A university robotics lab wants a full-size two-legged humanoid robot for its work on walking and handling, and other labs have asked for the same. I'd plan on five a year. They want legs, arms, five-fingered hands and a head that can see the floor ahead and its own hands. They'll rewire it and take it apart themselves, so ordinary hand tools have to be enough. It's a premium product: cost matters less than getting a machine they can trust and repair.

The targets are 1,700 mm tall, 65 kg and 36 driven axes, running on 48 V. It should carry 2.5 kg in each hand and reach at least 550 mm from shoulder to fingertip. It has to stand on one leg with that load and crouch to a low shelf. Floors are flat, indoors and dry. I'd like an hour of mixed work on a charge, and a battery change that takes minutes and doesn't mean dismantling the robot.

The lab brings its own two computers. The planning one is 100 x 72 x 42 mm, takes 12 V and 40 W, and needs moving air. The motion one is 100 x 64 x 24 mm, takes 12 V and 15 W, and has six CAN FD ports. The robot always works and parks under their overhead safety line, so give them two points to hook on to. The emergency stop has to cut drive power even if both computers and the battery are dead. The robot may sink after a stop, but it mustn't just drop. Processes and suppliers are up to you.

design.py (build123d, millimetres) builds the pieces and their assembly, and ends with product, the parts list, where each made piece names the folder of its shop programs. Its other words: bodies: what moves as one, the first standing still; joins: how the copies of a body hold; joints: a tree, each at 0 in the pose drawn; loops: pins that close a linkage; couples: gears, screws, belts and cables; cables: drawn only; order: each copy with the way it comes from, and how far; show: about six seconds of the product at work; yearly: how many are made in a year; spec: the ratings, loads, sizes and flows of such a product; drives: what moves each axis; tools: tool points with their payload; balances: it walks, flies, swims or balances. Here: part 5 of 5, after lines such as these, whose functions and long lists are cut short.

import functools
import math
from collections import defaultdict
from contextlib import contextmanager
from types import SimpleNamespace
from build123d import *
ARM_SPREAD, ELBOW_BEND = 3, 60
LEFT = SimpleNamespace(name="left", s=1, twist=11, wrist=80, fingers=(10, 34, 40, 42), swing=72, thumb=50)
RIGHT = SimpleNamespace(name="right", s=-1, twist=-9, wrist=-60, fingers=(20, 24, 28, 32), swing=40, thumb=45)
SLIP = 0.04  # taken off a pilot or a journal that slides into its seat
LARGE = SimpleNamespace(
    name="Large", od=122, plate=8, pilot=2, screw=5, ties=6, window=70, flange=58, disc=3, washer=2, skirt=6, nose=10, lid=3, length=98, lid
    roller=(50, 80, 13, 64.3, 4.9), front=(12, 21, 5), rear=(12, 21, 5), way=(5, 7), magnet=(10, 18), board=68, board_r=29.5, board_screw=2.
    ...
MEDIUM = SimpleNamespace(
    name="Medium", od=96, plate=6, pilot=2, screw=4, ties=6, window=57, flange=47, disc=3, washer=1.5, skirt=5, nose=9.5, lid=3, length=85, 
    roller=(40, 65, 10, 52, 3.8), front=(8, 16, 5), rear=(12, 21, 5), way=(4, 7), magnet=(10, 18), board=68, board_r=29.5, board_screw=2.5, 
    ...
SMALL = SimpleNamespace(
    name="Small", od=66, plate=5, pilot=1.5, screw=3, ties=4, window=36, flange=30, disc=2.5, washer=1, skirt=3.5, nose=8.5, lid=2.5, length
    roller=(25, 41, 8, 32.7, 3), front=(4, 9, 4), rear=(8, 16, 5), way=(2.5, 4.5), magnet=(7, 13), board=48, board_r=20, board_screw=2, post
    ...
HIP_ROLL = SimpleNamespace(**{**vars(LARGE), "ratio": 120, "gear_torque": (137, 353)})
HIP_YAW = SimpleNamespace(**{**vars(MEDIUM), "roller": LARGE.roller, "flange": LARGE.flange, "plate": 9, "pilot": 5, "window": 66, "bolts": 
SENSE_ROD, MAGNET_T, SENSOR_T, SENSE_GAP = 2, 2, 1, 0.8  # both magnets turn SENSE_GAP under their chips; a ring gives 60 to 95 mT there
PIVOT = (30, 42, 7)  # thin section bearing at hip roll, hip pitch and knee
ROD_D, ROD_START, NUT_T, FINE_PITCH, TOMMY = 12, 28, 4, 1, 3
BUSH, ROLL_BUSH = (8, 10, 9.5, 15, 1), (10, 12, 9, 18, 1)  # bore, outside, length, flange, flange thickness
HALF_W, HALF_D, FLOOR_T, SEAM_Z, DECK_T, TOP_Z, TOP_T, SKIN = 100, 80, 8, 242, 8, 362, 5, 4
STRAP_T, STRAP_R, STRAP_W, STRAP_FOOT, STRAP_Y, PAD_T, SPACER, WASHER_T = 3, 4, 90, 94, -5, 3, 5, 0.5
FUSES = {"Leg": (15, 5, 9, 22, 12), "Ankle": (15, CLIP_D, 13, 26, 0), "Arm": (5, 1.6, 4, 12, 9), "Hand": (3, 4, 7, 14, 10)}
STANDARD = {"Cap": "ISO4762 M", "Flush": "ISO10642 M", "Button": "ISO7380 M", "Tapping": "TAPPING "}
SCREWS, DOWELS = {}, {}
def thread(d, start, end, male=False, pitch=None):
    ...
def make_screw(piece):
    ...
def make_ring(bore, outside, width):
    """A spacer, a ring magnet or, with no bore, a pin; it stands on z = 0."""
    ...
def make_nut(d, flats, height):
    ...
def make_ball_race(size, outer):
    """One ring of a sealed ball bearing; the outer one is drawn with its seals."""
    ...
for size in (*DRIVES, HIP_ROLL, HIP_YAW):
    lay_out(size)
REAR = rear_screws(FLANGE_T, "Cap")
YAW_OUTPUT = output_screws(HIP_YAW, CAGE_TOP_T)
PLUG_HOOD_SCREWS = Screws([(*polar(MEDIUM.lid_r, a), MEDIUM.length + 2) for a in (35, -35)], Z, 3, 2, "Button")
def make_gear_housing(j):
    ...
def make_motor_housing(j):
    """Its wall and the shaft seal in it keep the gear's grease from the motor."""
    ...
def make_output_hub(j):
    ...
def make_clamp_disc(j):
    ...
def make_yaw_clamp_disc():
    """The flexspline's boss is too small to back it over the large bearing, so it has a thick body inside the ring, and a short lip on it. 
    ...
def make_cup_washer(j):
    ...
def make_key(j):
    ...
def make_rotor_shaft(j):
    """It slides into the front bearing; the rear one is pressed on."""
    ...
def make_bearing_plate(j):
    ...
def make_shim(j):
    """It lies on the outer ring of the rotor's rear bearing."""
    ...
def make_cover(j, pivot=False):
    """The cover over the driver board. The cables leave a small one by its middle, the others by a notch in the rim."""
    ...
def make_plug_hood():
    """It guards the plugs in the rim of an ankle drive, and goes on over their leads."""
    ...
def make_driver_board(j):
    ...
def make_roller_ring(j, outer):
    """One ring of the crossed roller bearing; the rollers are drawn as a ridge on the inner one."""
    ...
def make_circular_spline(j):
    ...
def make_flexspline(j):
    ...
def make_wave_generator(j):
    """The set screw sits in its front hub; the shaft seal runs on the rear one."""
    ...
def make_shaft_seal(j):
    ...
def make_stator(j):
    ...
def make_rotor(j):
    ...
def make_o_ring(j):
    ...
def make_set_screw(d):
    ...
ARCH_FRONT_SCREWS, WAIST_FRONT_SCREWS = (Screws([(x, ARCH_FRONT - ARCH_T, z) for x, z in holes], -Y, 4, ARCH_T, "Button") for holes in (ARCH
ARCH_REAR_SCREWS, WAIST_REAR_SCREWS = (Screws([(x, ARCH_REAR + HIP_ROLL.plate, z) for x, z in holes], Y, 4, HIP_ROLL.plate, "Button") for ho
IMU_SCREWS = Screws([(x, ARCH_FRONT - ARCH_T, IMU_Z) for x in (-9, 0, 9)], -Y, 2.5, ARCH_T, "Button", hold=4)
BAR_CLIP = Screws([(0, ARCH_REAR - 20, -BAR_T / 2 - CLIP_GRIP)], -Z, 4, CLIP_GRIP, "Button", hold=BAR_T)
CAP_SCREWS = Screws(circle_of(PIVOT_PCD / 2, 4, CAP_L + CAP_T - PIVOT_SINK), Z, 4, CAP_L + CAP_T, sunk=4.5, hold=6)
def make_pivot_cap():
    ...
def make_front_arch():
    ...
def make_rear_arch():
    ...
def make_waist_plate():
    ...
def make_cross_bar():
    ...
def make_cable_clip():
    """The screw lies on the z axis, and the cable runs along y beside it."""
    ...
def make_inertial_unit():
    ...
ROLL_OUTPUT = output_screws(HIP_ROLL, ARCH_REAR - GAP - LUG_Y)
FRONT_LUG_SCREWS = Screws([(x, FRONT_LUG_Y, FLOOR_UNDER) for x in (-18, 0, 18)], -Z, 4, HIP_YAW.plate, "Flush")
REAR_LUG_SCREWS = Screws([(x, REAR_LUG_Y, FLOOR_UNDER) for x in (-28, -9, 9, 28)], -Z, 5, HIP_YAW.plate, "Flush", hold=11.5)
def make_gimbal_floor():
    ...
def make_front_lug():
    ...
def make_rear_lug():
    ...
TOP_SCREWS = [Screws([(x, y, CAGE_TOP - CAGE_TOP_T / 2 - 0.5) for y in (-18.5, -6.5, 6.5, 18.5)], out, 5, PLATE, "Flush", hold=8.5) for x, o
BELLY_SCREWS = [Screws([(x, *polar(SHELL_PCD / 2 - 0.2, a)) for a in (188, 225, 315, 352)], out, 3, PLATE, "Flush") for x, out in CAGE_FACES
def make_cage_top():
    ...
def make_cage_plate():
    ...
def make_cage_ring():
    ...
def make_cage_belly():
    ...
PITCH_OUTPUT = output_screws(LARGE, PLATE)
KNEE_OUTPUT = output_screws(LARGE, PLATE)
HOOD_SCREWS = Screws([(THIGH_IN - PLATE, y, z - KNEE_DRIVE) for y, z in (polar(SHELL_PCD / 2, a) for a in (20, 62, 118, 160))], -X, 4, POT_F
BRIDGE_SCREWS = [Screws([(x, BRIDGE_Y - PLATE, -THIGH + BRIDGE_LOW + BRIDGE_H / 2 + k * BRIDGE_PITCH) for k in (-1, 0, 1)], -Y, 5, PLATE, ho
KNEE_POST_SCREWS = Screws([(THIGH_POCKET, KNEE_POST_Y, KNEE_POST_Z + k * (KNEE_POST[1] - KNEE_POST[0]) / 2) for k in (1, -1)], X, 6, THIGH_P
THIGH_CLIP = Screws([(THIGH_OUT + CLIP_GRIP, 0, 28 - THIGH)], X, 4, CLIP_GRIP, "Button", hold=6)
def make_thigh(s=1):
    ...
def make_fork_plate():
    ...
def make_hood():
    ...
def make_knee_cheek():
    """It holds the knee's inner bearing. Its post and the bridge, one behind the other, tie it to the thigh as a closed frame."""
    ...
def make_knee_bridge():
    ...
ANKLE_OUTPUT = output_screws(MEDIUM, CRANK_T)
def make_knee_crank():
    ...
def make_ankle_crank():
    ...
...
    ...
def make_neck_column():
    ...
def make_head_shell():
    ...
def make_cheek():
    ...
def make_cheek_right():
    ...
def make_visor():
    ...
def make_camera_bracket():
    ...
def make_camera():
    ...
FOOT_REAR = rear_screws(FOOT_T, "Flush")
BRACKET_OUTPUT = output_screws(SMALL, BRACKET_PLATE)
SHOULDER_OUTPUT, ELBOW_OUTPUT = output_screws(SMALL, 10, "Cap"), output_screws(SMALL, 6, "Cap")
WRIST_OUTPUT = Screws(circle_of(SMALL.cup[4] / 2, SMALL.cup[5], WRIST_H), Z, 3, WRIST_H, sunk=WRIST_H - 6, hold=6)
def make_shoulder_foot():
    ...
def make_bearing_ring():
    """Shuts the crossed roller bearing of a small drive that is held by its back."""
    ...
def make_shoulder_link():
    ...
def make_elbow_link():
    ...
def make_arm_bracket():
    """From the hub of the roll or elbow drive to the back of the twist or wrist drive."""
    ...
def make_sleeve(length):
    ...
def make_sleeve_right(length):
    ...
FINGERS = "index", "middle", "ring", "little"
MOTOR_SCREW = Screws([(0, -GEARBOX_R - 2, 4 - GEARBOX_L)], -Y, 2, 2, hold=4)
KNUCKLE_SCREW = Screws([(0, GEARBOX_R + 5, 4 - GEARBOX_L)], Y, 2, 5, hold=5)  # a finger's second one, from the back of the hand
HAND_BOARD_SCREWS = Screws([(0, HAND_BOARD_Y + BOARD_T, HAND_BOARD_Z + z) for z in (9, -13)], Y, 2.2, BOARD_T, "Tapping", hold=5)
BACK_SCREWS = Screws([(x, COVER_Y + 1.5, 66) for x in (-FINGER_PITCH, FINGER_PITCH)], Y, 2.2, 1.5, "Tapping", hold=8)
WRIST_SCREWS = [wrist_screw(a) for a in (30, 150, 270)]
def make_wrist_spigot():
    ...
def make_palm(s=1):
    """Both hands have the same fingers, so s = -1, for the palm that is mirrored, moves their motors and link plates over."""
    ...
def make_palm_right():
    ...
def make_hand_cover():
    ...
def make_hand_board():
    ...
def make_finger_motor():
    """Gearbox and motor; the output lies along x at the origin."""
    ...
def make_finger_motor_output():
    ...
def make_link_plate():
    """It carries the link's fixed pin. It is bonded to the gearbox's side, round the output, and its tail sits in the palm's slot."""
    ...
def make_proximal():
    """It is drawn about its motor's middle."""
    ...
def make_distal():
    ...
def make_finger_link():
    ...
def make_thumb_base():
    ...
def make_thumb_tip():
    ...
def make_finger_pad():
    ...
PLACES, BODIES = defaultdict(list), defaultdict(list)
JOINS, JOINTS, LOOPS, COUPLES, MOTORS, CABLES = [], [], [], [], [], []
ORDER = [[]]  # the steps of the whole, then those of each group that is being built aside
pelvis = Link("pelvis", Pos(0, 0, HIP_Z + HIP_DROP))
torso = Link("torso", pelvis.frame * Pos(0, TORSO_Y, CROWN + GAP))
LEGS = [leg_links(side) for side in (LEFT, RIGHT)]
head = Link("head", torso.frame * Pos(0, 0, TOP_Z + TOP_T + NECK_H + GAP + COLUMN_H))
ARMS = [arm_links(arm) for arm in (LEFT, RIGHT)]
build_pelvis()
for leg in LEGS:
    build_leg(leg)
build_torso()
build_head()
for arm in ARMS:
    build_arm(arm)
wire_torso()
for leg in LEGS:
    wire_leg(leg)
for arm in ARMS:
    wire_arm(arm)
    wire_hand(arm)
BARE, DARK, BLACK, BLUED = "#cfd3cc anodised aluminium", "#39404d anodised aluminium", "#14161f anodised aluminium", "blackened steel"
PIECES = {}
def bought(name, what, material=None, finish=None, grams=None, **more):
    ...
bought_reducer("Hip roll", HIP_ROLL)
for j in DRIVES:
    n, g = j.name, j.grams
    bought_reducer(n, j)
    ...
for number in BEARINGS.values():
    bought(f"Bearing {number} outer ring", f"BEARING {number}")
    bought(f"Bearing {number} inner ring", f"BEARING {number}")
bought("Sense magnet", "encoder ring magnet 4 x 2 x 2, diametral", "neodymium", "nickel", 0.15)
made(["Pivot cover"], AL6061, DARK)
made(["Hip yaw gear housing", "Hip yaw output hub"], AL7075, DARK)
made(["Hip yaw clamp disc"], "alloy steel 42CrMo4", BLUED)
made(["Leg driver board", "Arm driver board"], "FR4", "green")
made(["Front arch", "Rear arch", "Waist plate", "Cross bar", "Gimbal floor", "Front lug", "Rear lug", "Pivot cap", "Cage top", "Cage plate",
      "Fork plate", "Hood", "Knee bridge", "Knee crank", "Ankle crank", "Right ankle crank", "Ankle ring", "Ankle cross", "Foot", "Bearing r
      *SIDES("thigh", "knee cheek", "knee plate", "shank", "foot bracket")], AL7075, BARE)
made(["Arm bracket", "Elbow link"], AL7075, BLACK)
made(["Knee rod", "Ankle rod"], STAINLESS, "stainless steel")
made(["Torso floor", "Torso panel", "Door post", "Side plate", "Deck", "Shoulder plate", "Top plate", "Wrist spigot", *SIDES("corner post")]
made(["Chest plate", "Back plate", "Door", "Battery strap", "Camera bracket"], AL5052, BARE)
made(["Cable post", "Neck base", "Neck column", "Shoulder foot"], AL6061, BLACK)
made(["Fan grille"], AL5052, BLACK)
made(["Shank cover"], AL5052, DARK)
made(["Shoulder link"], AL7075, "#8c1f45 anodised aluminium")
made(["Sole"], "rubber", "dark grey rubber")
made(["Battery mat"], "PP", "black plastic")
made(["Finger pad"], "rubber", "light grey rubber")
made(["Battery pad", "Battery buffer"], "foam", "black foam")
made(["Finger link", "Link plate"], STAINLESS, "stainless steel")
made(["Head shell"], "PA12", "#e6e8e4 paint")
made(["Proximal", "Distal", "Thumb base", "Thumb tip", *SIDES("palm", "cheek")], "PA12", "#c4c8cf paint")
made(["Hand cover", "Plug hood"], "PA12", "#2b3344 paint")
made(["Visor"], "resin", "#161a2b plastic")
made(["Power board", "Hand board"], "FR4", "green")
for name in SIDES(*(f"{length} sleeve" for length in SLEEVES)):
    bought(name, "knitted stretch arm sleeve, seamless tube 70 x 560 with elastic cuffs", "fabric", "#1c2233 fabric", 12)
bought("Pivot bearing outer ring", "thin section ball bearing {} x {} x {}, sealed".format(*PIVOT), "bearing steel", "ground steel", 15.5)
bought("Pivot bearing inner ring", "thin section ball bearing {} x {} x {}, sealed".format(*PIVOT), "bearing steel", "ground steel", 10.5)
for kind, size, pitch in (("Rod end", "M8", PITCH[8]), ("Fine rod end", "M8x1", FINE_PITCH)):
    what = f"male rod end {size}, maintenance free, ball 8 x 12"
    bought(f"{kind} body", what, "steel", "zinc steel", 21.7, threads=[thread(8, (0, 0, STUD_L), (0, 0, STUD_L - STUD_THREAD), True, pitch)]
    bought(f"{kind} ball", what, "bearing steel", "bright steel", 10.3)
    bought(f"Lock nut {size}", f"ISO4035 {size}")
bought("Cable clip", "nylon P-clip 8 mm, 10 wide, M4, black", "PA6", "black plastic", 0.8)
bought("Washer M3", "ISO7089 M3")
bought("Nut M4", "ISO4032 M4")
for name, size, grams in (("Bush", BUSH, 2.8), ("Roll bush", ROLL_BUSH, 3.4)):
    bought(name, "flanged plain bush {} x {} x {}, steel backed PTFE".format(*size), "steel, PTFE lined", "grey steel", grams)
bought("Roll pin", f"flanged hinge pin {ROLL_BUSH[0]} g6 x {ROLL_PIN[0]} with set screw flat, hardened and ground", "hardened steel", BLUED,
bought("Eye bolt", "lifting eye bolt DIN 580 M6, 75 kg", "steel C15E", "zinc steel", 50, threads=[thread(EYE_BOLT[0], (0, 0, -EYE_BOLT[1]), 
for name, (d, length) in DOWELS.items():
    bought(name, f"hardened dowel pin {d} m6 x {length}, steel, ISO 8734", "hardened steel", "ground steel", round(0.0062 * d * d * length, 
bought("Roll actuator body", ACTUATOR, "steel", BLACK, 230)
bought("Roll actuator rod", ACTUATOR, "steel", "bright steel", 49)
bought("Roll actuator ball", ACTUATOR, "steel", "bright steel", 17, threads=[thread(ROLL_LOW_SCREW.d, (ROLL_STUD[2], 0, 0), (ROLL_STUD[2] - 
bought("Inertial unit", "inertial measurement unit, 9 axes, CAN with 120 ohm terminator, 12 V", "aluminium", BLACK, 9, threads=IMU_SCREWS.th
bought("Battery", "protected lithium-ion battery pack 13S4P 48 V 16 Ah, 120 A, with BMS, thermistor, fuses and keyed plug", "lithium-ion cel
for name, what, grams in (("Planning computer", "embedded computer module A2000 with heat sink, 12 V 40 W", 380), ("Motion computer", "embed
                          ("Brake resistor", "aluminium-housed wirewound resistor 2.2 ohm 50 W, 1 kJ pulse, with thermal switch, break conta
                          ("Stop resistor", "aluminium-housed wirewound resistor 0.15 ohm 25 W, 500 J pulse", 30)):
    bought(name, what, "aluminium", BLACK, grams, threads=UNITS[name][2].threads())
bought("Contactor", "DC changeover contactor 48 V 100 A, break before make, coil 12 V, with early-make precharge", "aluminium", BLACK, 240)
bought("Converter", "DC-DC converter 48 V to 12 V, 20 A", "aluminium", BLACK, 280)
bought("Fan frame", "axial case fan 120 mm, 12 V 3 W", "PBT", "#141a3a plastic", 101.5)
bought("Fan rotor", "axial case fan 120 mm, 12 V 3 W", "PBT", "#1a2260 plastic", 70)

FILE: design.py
for button, contacts, what, colour, grams in (("Stop button", "Stop contacts", "emergency stop, mushroom head 40, panel hole 22, two break contacts", "red", 32),
                                              ("Main switch", "Switch contacts", "latching push switch, panel hole 22, two make contacts, 10 A", "black", 18)):
    bought(button, what, "PA6", f"{colour} plastic", grams, threads=[thread(22, (0, 0, -30), (0, 0, 0), True, 1)])
    bought(contacts, what, "PA6", "black plastic", 30, threads=[thread(22, (0, 0, -SKIN), (0, 0, -30), False, 1)])
for place, sizes in GROMMETS.items():
    bought(f"{place} grommet", "slit cable grommet, hole {} x {}, bore {}, length {}".format(sizes[0] + sizes[3], *sizes[:3]), "rubber", "black rubber", 0.2 if place == "Lead" else 1)
for kind, (amps, lead, d, length, _) in FUSES.items():
    bought(f"{kind} fuse", f"in-line fuse {amps} A 58 V, time lag, crimped into its lead under a sleeve {d} x {length}", "PA6", "black plastic", round(0.001 * d * d * length, 1))
bought("Spacer", "round spacer 6 x 3.2 x 5", "brass", "brass", 0.85)
bought("Camera", "passive stereo depth camera with microphone, baseline 32, USB 3, 64 x 22 x 22", "aluminium", BLACK, 48, threads=CAMERA_SCREWS.threads())
FINGER_MOTOR = "micro worm gear motor with encoder, self-locking, hollow output with arm, an M2 hole in each edge, 12 V 0.6 A, 0.3 N m"
bought("Finger motor", FINGER_MOTOR, "steel", "grey steel", 22, threads=MOTOR_SCREW.threads() + KNUCKLE_SCREW.threads())
bought("Finger motor output", FINGER_MOTOR, "steel", "bright steel", 1.2)
for size, knurl, grams in (("3x18", "full length", 1), ("3x20", "full length", 1.1), ("2x20", "at both ends", 0.49), ("2x6", "half length", 0.15), ("2x3", "half length", 0.07)):
    bought(f"Knurled pin {size}", f"knurled pin {size}, straight knurl {knurl}", "stainless steel", "stainless steel", grams)
for name, (kind, d, length) in SCREWS.items():
    bought(name, f"{STANDARD[kind]}{d}x{length}", finish=BLUED)


def copies(piece, shape):
    return [place * shape for place in PLACES[piece]]


if __name__ == "__main__":
    assembly = Compound(children=[
        *copies("Rear arch", make_rear_arch()),  # Rear arch
        *copies("Waist plate", make_waist_plate()),  # Waist plate
        *copies("Medium gear housing", make_gear_housing(MEDIUM)),  # Medium gear housing
        *copies("Medium crossed roller outer ring", make_roller_ring(MEDIUM, outer=True)),  # Medium crossed roller outer ring
        *copies("Medium crossed roller inner ring", make_roller_ring(MEDIUM, outer=False)),  # Medium crossed roller inner ring
        *copies("Medium output hub", make_output_hub(MEDIUM)),  # Medium output hub
        *copies("Medium sense rod", make_ring(0, SENSE_ROD, MEDIUM.rod)),  # Medium sense rod
        *copies("Medium clamp disc", make_clamp_disc(MEDIUM)),  # Medium clamp disc
        *copies("Medium flexspline", make_flexspline(MEDIUM)),  # Medium flexspline
        *copies("Medium cup washer", make_cup_washer(MEDIUM)),  # Medium cup washer
        *copies("Medium circular spline", make_circular_spline(MEDIUM)),  # Medium circular spline
        *copies("Medium rotor shaft", make_rotor_shaft(MEDIUM)),  # Medium rotor shaft
        *copies("Medium wave generator", make_wave_generator(MEDIUM)),  # Medium wave generator
        *copies("Set screw M4", make_set_screw(4)),  # Set screw M4
        *copies("Medium rotor", make_rotor(MEDIUM)),  # Medium rotor
        *copies("Bearing 688 outer ring", make_ball_race(SMALL.rear, outer=True)),  # Bearing 688 outer ring
        *copies("Bearing 688 inner ring", make_ball_race(SMALL.rear, outer=False)),  # Bearing 688 inner ring
        *copies("Bearing 6801 outer ring", make_ball_race(LARGE.rear, outer=True)),  # Bearing 6801 outer ring
        *copies("Bearing 6801 inner ring", make_ball_race(LARGE.rear, outer=False)),  # Bearing 6801 inner ring
        *copies("Ring magnet 18", make_ring(*LARGE.magnet, MAGNET_T)),  # Ring magnet 18
        *copies("Shaft seal 18", make_shaft_seal(MEDIUM)),  # Shaft seal 18
        *copies("Shaft seal 25", make_shaft_seal(LARGE)),  # Shaft seal 25
        *copies("Medium key", make_key(MEDIUM)),  # Medium key
        *copies("Large key", make_key(LARGE)),  # Large key
        *copies("Sense magnet", make_ring(SENSE_ROD + SLIP, 4, MAGNET_T)),  # Sense magnet
        *copies("Medium O-ring", make_o_ring(MEDIUM)),  # Medium O-ring
        *copies("Medium motor housing", make_motor_housing(MEDIUM)),  # Medium motor housing
        *copies("Medium stator", make_stator(MEDIUM)),  # Medium stator
        *copies("Medium bearing plate", make_bearing_plate(MEDIUM)),  # Medium bearing plate
        *copies("Shim 21", make_shim(LARGE)),  # Shim 21
        *copies("Shim 16", make_shim(SMALL)),  # Shim 16
        *copies("Lead grommet", make_grommet("Lead")),  # Lead grommet
        *copies("Leg driver board", make_driver_board(MEDIUM)),  # Leg driver board
        *copies("Medium cover", make_cover(MEDIUM)),  # Medium cover
        *copies("Cross bar", make_cross_bar()),  # Cross bar
        *copies("Cable clip", make_cable_clip()),  # Cable clip
        *copies("Hip roll flexspline", make_flexspline(HIP_ROLL)),  # Hip roll flexspline
        *copies("Hip roll circular spline", make_circular_spline(HIP_ROLL)),  # Hip roll circular spline
        *copies("Hip roll wave generator", make_wave_generator(HIP_ROLL)),  # Hip roll wave generator
        *copies("Hip yaw gear housing", make_gear_housing(HIP_YAW)),  # Hip yaw gear housing
        *copies("Hip yaw output hub", make_output_hub(HIP_YAW)),  # Hip yaw output hub

        *copies("Hip yaw clamp disc", make_yaw_clamp_disc()),  # Hip yaw clamp disc
        *copies("Rear lug", make_rear_lug()),  # Rear lug
        *copies("Gimbal floor", make_gimbal_floor()),  # Gimbal floor
        *copies("Front lug", make_front_lug()),  # Front lug
        *copies("Front arch", make_front_arch()),  # Front arch
        *copies("Inertial unit", make_inertial_unit()),  # Inertial unit
        *copies("Pivot bearing outer ring", make_ball_race(PIVOT, outer=True)),  # Pivot bearing outer ring
        *copies("Pivot bearing inner ring", make_ball_race(PIVOT, outer=False)),  # Pivot bearing inner ring
        *copies("Pivot cap", make_pivot_cap()),  # Pivot cap
        *copies("Cage top", make_cage_top()),  # Cage top
        *copies("Cage plate", make_cage_plate()),  # Cage plate
        *copies("Large gear housing", make_gear_housing(LARGE)),  # Large gear housing
        *copies("Large crossed roller outer ring", make_roller_ring(LARGE, outer=True)),  # Large crossed roller outer ring
        *copies("Large crossed roller inner ring", make_roller_ring(LARGE, outer=False)),  # Large crossed roller inner ring
        *copies("Large output hub", make_output_hub(LARGE)),  # Large output hub
        *copies("Large sense rod", make_ring(0, SENSE_ROD, LARGE.rod)),  # Large sense rod
        *copies("Large clamp disc", make_clamp_disc(LARGE)),  # Large clamp disc
        *copies("Large flexspline", make_flexspline(LARGE)),  # Large flexspline
        *copies("Large cup washer", make_cup_washer(LARGE)),  # Large cup washer
        *copies("Large circular spline", make_circular_spline(LARGE)),  # Large circular spline
        *copies("Large rotor shaft", make_rotor_shaft(LARGE)),  # Large rotor shaft
        *copies("Large wave generator", make_wave_generator(LARGE)),  # Large wave generator
        *copies("Large rotor", make_rotor(LARGE)),  # Large rotor
        *copies("Large O-ring", make_o_ring(LARGE)),  # Large O-ring
        *copies("Large motor housing", make_motor_housing(LARGE)),  # Large motor housing
        *copies("Large stator", make_stator(LARGE)),  # Large stator
        *copies("Large bearing plate", make_bearing_plate(LARGE)),  # Large bearing plate
        *copies("Pivot cover", make_cover(LARGE, pivot=True)),  # Pivot cover
        *copies("Cage belly", make_cage_belly()),  # Cage belly
        *copies("Cage ring", make_cage_ring()),  # Cage ring
        *copies("Left thigh", make_thigh()),  # Left thigh
        *copies("Large cover", make_cover(LARGE)),  # Large cover
        *copies("Knee crank", make_knee_crank()),  # Knee crank
        *copies("Left shank", make_shank()),  # Left shank
        *copies("Plug hood", make_plug_hood()),  # Plug hood
        *copies("Ankle crank", make_ankle_crank()),  # Ankle crank
        *copies("Right ankle crank", make_ankle_crank_right()),  # Right ankle crank
        *copies("Rod end body", make_rod_end_body()),  # Rod end body
        *copies("Rod end ball", make_rod_end_ball()),  # Rod end ball
        *copies("Lock nut M8", make_nut(8, 13, NUT_T)),  # Lock nut M8
        *copies("Ankle rod", make_ankle_rod()),  # Ankle rod
        *copies("Ankle ring", make_ankle_ring()),  # Ankle ring
        *copies("Shank cover", make_shank_cover()),  # Shank cover
        *copies("Bush", make_bush(BUSH)),  # Bush
        *copies("Roll bush", make_bush(ROLL_BUSH)),  # Roll bush
        *copies("Ankle cross", make_ankle_cross()),  # Ankle cross
        *copies("Roll pin", make_roll_pin()),  # Roll pin
        *copies("Foot", make_foot()),  # Foot
        *copies("Sole", make_sole()),  # Sole
        *copies("Left foot bracket", make_foot_bracket()),  # Left foot bracket
        *copies("Roll actuator body", make_roll_actuator_body()),  # Roll actuator body
        *copies("Roll actuator rod", make_roll_actuator_rod()),  # Roll actuator rod
        *copies("Roll actuator ball", make_roll_actuator_ball()),  # Roll actuator ball
        *copies("Knee rod", make_knee_rod()),  # Knee rod
        *copies("Fine rod end body", make_rod_end_body()),  # Fine rod end body
        *copies("Fine rod end ball", make_rod_end_ball()),  # Fine rod end ball
        *copies("Lock nut M8x1", make_nut(8, 13, NUT_T)),  # Lock nut M8x1
        *copies("Left knee plate", make_knee_plate()),  # Left knee plate
        *copies("Left knee cheek", make_knee_cheek()),  # Left knee cheek
        *copies("Knee bridge", make_knee_bridge()),  # Knee bridge
        *copies("Hood", make_hood()),  # Hood
        *copies("Fork plate", make_fork_plate()),  # Fork plate
        *copies("Cable post", make_cable_post()),  # Cable post
        *copies("Right thigh", make_thigh_right()),  # Right thigh
        *copies("Right shank", make_shank_right()),  # Right shank
        *copies("Right foot bracket", make_foot_bracket_right()),  # Right foot bracket
        *copies("Right knee plate", make_knee_plate_right()),  # Right knee plate
        *copies("Right knee cheek", make_knee_cheek_right()),  # Right knee cheek
        *copies("Torso floor", make_torso_floor()),  # Torso floor
        *copies("Torso panel", make_torso_panel()),  # Torso panel
        *copies("Door post", make_door_post()),  # Door post
        *copies("Battery mat", make_battery_mat()),  # Battery mat
        *copies("Battery buffer", make_battery_buffer()),  # Battery buffer
        *copies("Battery strap", make_battery_strap()),  # Battery strap
        *copies("Battery pad", make_battery_pad()),  # Battery pad
        *copies("Spacer", make_ring(3.2, 6, SPACER)),  # Spacer
        *copies("Power board", make_power_board()),  # Power board
        *copies("Washer M3", make_ring(3.2, 7, WASHER_T)),  # Washer M3
        *copies("Contactor", make_footed_unit("Contactor")),  # Contactor
        *copies("Converter", make_footed_unit("Converter")),  # Converter
        *copies("Side plate", make_side_plate()),  # Side plate
        *copies("Deck", make_deck()),  # Deck
        *copies("Planning computer", make_unit("Planning computer")),  # Planning computer
        *copies("Motion computer", make_unit("Motion computer")),  # Motion computer
        *copies("Brake resistor", make_unit("Brake resistor")),  # Brake resistor
        *copies("Stop resistor", make_unit("Stop resistor")),  # Stop resistor
        *copies("Leg fuse", make_ring(*FUSES["Leg"][1:4])),  # Leg fuse
        *copies("Ankle fuse", make_ring(*FUSES["Ankle"][1:4])),  # Ankle fuse
        *copies("Arm fuse", make_ring(*FUSES["Arm"][1:4])),  # Arm fuse
        *copies("Hand fuse", make_ring(*FUSES["Hand"][1:4])),  # Hand fuse
        *copies("Left corner post", make_corner_post()),  # Left corner post
        *copies("Right corner post", make_corner_post_right()),  # Right corner post
        *copies("Shoulder plate", make_shoulder_plate()),  # Shoulder plate
        *copies("Chest plate", make_chest_plate()),  # Chest plate
        *copies("Fan frame", make_fan_frame()),  # Fan frame
        *copies("Fan rotor", make_fan_rotor()),  # Fan rotor
        *copies("Fan grille", make_fan_grille()),  # Fan grille
        *copies("Nut M4", make_nut(4, 7, 3.2)),  # Nut M4
        *copies("Back plate", make_back_plate()),  # Back plate
        *copies("Stop button", make_stop_button()),  # Stop button
        *copies("Stop contacts", make_contact_block()),  # Stop contacts
        *copies("Main switch", make_main_switch()),  # Main switch
        *copies("Switch contacts", make_contact_block()),  # Switch contacts
        *copies("Top plate", make_top_plate()),  # Top plate
        *copies("Eye bolt", make_eye_bolt()),  # Eye bolt
        *copies("Neck grommet", make_grommet("Neck")),  # Neck grommet
        *copies("Battery", make_battery()),  # Battery
        *copies("Door", make_door()),  # Door
        *copies("Neck base", make_neck_base()),  # Neck base
        *copies("Small gear housing", make_gear_housing(SMALL)),  # Small gear housing
        *copies("Small crossed roller outer ring", make_roller_ring(SMALL, outer=True)),  # Small crossed roller outer ring
        *copies("Small crossed roller inner ring", make_roller_ring(SMALL, outer=False)),  # Small crossed roller inner ring
        *copies("Small output hub", make_output_hub(SMALL)),  # Small output hub
        *copies("Small sense rod", make_ring(0, SENSE_ROD, SMALL.rod)),  # Small sense rod
        *copies("Small clamp disc", make_clamp_disc(SMALL)),  # Small clamp disc
        *copies("Small flexspline", make_flexspline(SMALL)),  # Small flexspline
        *copies("Small cup washer", make_cup_washer(SMALL)),  # Small cup washer
        *copies("Small circular spline", make_circular_spline(SMALL)),  # Small circular spline
        *copies("Small rotor shaft", make_rotor_shaft(SMALL)),  # Small rotor shaft
        *copies("Small wave generator", make_wave_generator(SMALL)),  # Small wave generator
        *copies("Set screw M3", make_set_screw(3)),  # Set screw M3
        *copies("Small rotor", make_rotor(SMALL)),  # Small rotor
        *copies("Bearing 684 outer ring", make_ball_race(SMALL.front, outer=True)),  # Bearing 684 outer ring
        *copies("Bearing 684 inner ring", make_ball_race(SMALL.front, outer=False)),  # Bearing 684 inner ring
        *copies("Ring magnet 13", make_ring(*SMALL.magnet, MAGNET_T)),  # Ring magnet 13
        *copies("Small O-ring", make_o_ring(SMALL)),  # Small O-ring
        *copies("Small motor housing", make_motor_housing(SMALL)),  # Small motor housing
        *copies("Small stator", make_stator(SMALL)),  # Small stator
        *copies("Small bearing plate", make_bearing_plate(SMALL)),  # Small bearing plate
        *copies("Arm driver board", make_driver_board(SMALL)),  # Arm driver board
        *copies("Small cover", make_cover(SMALL)),  # Small cover
        *copies("Neck column", make_neck_column()),  # Neck column
        *copies("Head shell", make_head_shell()),  # Head shell
        *copies("Camera bracket", make_camera_bracket()),  # Camera bracket
        *copies("Camera", make_camera()),  # Camera
        *copies("Visor", make_visor()),  # Visor
        *copies("Left cheek", make_cheek()),  # Left cheek
        *copies("Right cheek", make_cheek_right()),  # Right cheek
        *copies("Bearing ring", make_bearing_ring()),  # Bearing ring
        *copies("Shoulder foot", make_shoulder_foot()),  # Shoulder foot
        *copies("Shoulder grommet", make_grommet("Shoulder")),  # Shoulder grommet
        *copies("Shoulder link", make_shoulder_link()),  # Shoulder link
        *copies("Arm bracket", make_arm_bracket()),  # Arm bracket
        *copies("Elbow link", make_elbow_link()),  # Elbow link
        *copies("Left shoulder sleeve", make_sleeve("shoulder")),  # Left shoulder sleeve
        *copies("Left upper arm sleeve", make_sleeve("upper arm")),  # Left upper arm sleeve
        *copies("Left elbow sleeve", make_sleeve("elbow")),  # Left elbow sleeve
        *copies("Left forearm sleeve", make_sleeve("forearm")),  # Left forearm sleeve
        *copies("Wrist spigot", make_wrist_spigot()),  # Wrist spigot
        *copies("Left palm", make_palm()),  # Left palm
        *copies("Finger motor", make_finger_motor()),  # Finger motor
        *copies("Finger motor output", make_finger_motor_output()),  # Finger motor output
        *copies("Thumb base", make_thumb_base()),  # Thumb base
        *copies("Knurled pin 3x18", make_ring(0, 3, 18)),  # Knurled pin 3x18
        *copies("Thumb tip", make_thumb_tip()),  # Thumb tip
        *copies("Finger pad", make_finger_pad()),  # Finger pad
        *copies("Knurled pin 2x6", make_ring(0, 2, 6)),  # Knurled pin 2x6
        *copies("Finger link", make_finger_link()),  # Finger link
        *copies("Distal", make_distal()),  # Distal
        *copies("Proximal", make_proximal()),  # Proximal
        *copies("Link plate", make_link_plate()),  # Link plate
        *copies("Knurled pin 2x3", make_ring(0, 2, 3)),  # Knurled pin 2x3
        *copies("Knurled pin 3x20", make_ring(0, 3, 20)),  # Knurled pin 3x20
        *copies("Knurled pin 2x20", make_ring(0, 2, 20)),  # Knurled pin 2x20
        *copies("Hand board", make_hand_board()),  # Hand board
        *copies("Hand cover", make_hand_cover()),  # Hand cover
        *copies("Right shoulder sleeve", make_sleeve_right("shoulder")),  # Right shoulder sleeve
        *copies("Right upper arm sleeve", make_sleeve_right("upper arm")),  # Right upper arm sleeve
        *copies("Right elbow sleeve", make_sleeve_right("elbow")),  # Right elbow sleeve
        *copies("Right forearm sleeve", make_sleeve_right("forearm")),  # Right forearm sleeve
        *copies("Right palm", make_palm_right()),  # Right palm
        *copies("Dowel 3x10", make_ring(0, 3, 10)),  # Dowel 3x10
        *copies("Dowel 3x14", make_ring(0, 3, 14)),  # Dowel 3x14
        *copies("Dowel 3x18", make_ring(0, 3, 18)),  # Dowel 3x18
        *copies("Dowel 3x20", make_ring(0, 3, 20)),  # Dowel 3x20
        *copies("Dowel 3x22", make_ring(0, 3, 22)),  # Dowel 3x22
        *copies("Dowel 4x12", make_ring(0, 4, 12)),  # Dowel 4x12
        *copies("Dowel 4x16", make_ring(0, 4, 16)),  # Dowel 4x16
        *copies("Dowel 4x20", make_ring(0, 4, 20)),  # Dowel 4x20
        *copies("Dowel 4x26", make_ring(0, 4, 26)),  # Dowel 4x26
        *copies("Dowel 4x30", make_ring(0, 4, 30)),  # Dowel 4x30
        *copies("Dowel 5x16", make_ring(0, 5, 16)),  # Dowel 5x16
        *copies("Dowel 5x32", make_ring(0, 5, 32)),  # Dowel 5x32
        *copies("Dowel 6x20", make_ring(0, 6, 20)),  # Dowel 6x20
        *copies("Dowel 8x30", make_ring(0, 8, 30)),  # Dowel 8x30
        *copies("Dowel 8x50", make_ring(0, 8, 50)),  # Dowel 8x50
        *copies("Button screw M2.5x12", make_screw("Button screw M2.5x12")),  # Button screw M2.5x12
        *copies("Button screw M3x8", make_screw("Button screw M3x8")),  # Button screw M3x8
        *copies("Button screw M3x10", make_screw("Button screw M3x10")),  # Button screw M3x10
        *copies("Button screw M4x8", make_screw("Button screw M4x8")),  # Button screw M4x8
        *copies("Button screw M4x10", make_screw("Button screw M4x10")),  # Button screw M4x10
        *copies("Button screw M4x12", make_screw("Button screw M4x12")),  # Button screw M4x12
        *copies("Button screw M4x16", make_screw("Button screw M4x16")),  # Button screw M4x16
        *copies("Button screw M4x35", make_screw("Button screw M4x35")),  # Button screw M4x35
        *copies("Button screw M6x16", make_screw("Button screw M6x16")),  # Button screw M6x16
        *copies("Cap screw M2x6", make_screw("Cap screw M2x6")),  # Cap screw M2x6
        *copies("Cap screw M2x10", make_screw("Cap screw M2x10")),  # Cap screw M2x10
        *copies("Cap screw M2.5x6", make_screw("Cap screw M2.5x6")),  # Cap screw M2.5x6
        *copies("Cap screw M3x6", make_screw("Cap screw M3x6")),  # Cap screw M3x6
        *copies("Cap screw M3x8", make_screw("Cap screw M3x8")),  # Cap screw M3x8
        *copies("Cap screw M3x10", make_screw("Cap screw M3x10")),  # Cap screw M3x10
        *copies("Cap screw M3x12", make_screw("Cap screw M3x12")),  # Cap screw M3x12
        *copies("Cap screw M3x14", make_screw("Cap screw M3x14")),  # Cap screw M3x14
        *copies("Cap screw M3x16", make_screw("Cap screw M3x16")),  # Cap screw M3x16
        *copies("Cap screw M3x35", make_screw("Cap screw M3x35")),  # Cap screw M3x35
        *copies("Cap screw M4x8", make_screw("Cap screw M4x8")),  # Cap screw M4x8
        *copies("Cap screw M4x12", make_screw("Cap screw M4x12")),  # Cap screw M4x12
        *copies("Cap screw M4x16", make_screw("Cap screw M4x16")),  # Cap screw M4x16
        *copies("Cap screw M4x25", make_screw("Cap screw M4x25")),  # Cap screw M4x25
        *copies("Cap screw M4x35", make_screw("Cap screw M4x35")),  # Cap screw M4x35
        *copies("Cap screw M4x40", make_screw("Cap screw M4x40")),  # Cap screw M4x40
        *copies("Cap screw M4x70", make_screw("Cap screw M4x70")),  # Cap screw M4x70
        *copies("Cap screw M5x12", make_screw("Cap screw M5x12")),  # Cap screw M5x12
        *copies("Cap screw M5x14", make_screw("Cap screw M5x14")),  # Cap screw M5x14
        *copies("Cap screw M5x16", make_screw("Cap screw M5x16")),  # Cap screw M5x16
        *copies("Cap screw M5x20", make_screw("Cap screw M5x20")),  # Cap screw M5x20
        *copies("Cap screw M5x50", make_screw("Cap screw M5x50")),  # Cap screw M5x50
        *copies("Cap screw M6x20", make_screw("Cap screw M6x20")),  # Cap screw M6x20
        *copies("Cap screw M6x30", make_screw("Cap screw M6x30")),  # Cap screw M6x30
        *copies("Cap screw M6x40", make_screw("Cap screw M6x40")),  # Cap screw M6x40
        *copies("Flush screw M3x10", make_screw("Flush screw M3x10")),  # Flush screw M3x10
        *copies("Flush screw M3x14", make_screw("Flush screw M3x14")),  # Flush screw M3x14
        *copies("Flush screw M4x14", make_screw("Flush screw M4x14")),  # Flush screw M4x14
        *copies("Flush screw M4x16", make_screw("Flush screw M4x16")),  # Flush screw M4x16
        *copies("Flush screw M4x25", make_screw("Flush screw M4x25")),  # Flush screw M4x25
        *copies("Flush screw M5x16", make_screw("Flush screw M5x16")),  # Flush screw M5x16
        *copies("Flush screw M5x20", make_screw("Flush screw M5x20")),  # Flush screw M5x20
        *copies("Flush screw M5x25", make_screw("Flush screw M5x25")),  # Flush screw M5x25
        *copies("Flush screw M5x35", make_screw("Flush screw M5x35")),  # Flush screw M5x35
        *copies("Flush screw M6x14", make_screw("Flush screw M6x14")),  # Flush screw M6x14
        *copies("Flush screw M6x20", make_screw("Flush screw M6x20")),  # Flush screw M6x20
        *copies("Flush screw M8x30", make_screw("Flush screw M8x30")),  # Flush screw M8x30
        *copies("Tapping screw 2.2x6.5", make_screw("Tapping screw 2.2x6.5")),  # Tapping screw 2.2x6.5
        *copies("Tapping screw 2.2x9.5", make_screw("Tapping screw 2.2x9.5")),  # Tapping screw 2.2x9.5
        *copies("Tapping screw 2.9x13", make_screw("Tapping screw 2.9x13")),  # Tapping screw 2.9x13
    ])


def step(swinging, standing, turn):
    leg = {"hip pitch": -45, "knee": 70, "ankle pitch": -15, "hip roll": 8, "hip yaw": 10, "ankle roll": -8}
    return {**{f"{swinging} {joint}": angle for joint, angle in leg.items()}, **{f"{standing} {joint}": 0 for joint in leg}, "waist": turn, "neck": -turn,
            f"{standing} shoulder pitch": 30, f"{swinging} shoulder pitch": -15, f"{swinging} shoulder roll": 14, f"{standing} shoulder roll": 14}


def hands(bend, thumb):
    return {joint: angle for a in (LEFT, RIGHT) for joint, angle in (
        *((f"{a.name} {finger} finger", bend - drawn) for finger, drawn in zip(FINGERS, a.fingers)), (f"{a.name} thumb swing", 80 - a.swing), (f"{a.name} thumb bend", thumb - a.thumb))}


def arms(pitch, elbow, twist):
    return {f"{a.name} {joint}": angle for a in (LEFT, RIGHT) for joint, angle in (
        ("shoulder pitch", pitch), ("shoulder roll", 6), ("arm twist", twist - a.twist), ("elbow", elbow - ELBOW_BEND), ("wrist", -a.wrist))}


STAND = {joint: 0 for joint in step("left", "right", 0)}
SHOW = [{"move": step("left", "right", 10), "seconds": 1.1}, {"move": step("right", "left", -10), "seconds": 1.2},
        {"move": {**STAND, **arms(55, 25, 0), **hands(2, 0), "waist": -30, "neck": -20}, "seconds": 1.3},
        {"move": {**hands(48, 20), **arms(55, 30, 12)}, "seconds": 0.8},
        {"move": {**arms(35, 95, 12), "waist": 30, "neck": 30}, "seconds": 1.6}]

product = {
    "name": "Humanoid robot",
    "yearly": 5,
    "pieces": {name: PIECES[name] for name in PLACES},
    "bodies": dict(BODIES),
    "joins": JOINS,
    "joints": JOINTS,
    "loops": LOOPS,
    "couples": COUPLES,
    "drives": MOTORS,
    "tools": [{"on": f"{a.arm.name.title()} palm-1", "at": a.hand.point((0, -30, 70)), "payload_kg": 2.5} for a in ARMS],
    "balances": True,
    "cables": CABLES,
    "order": ORDER[0],
    "show": SHOW,
    "spec": {"grams": 65000, "size": [None, None, 1700], "volts": 48},
}
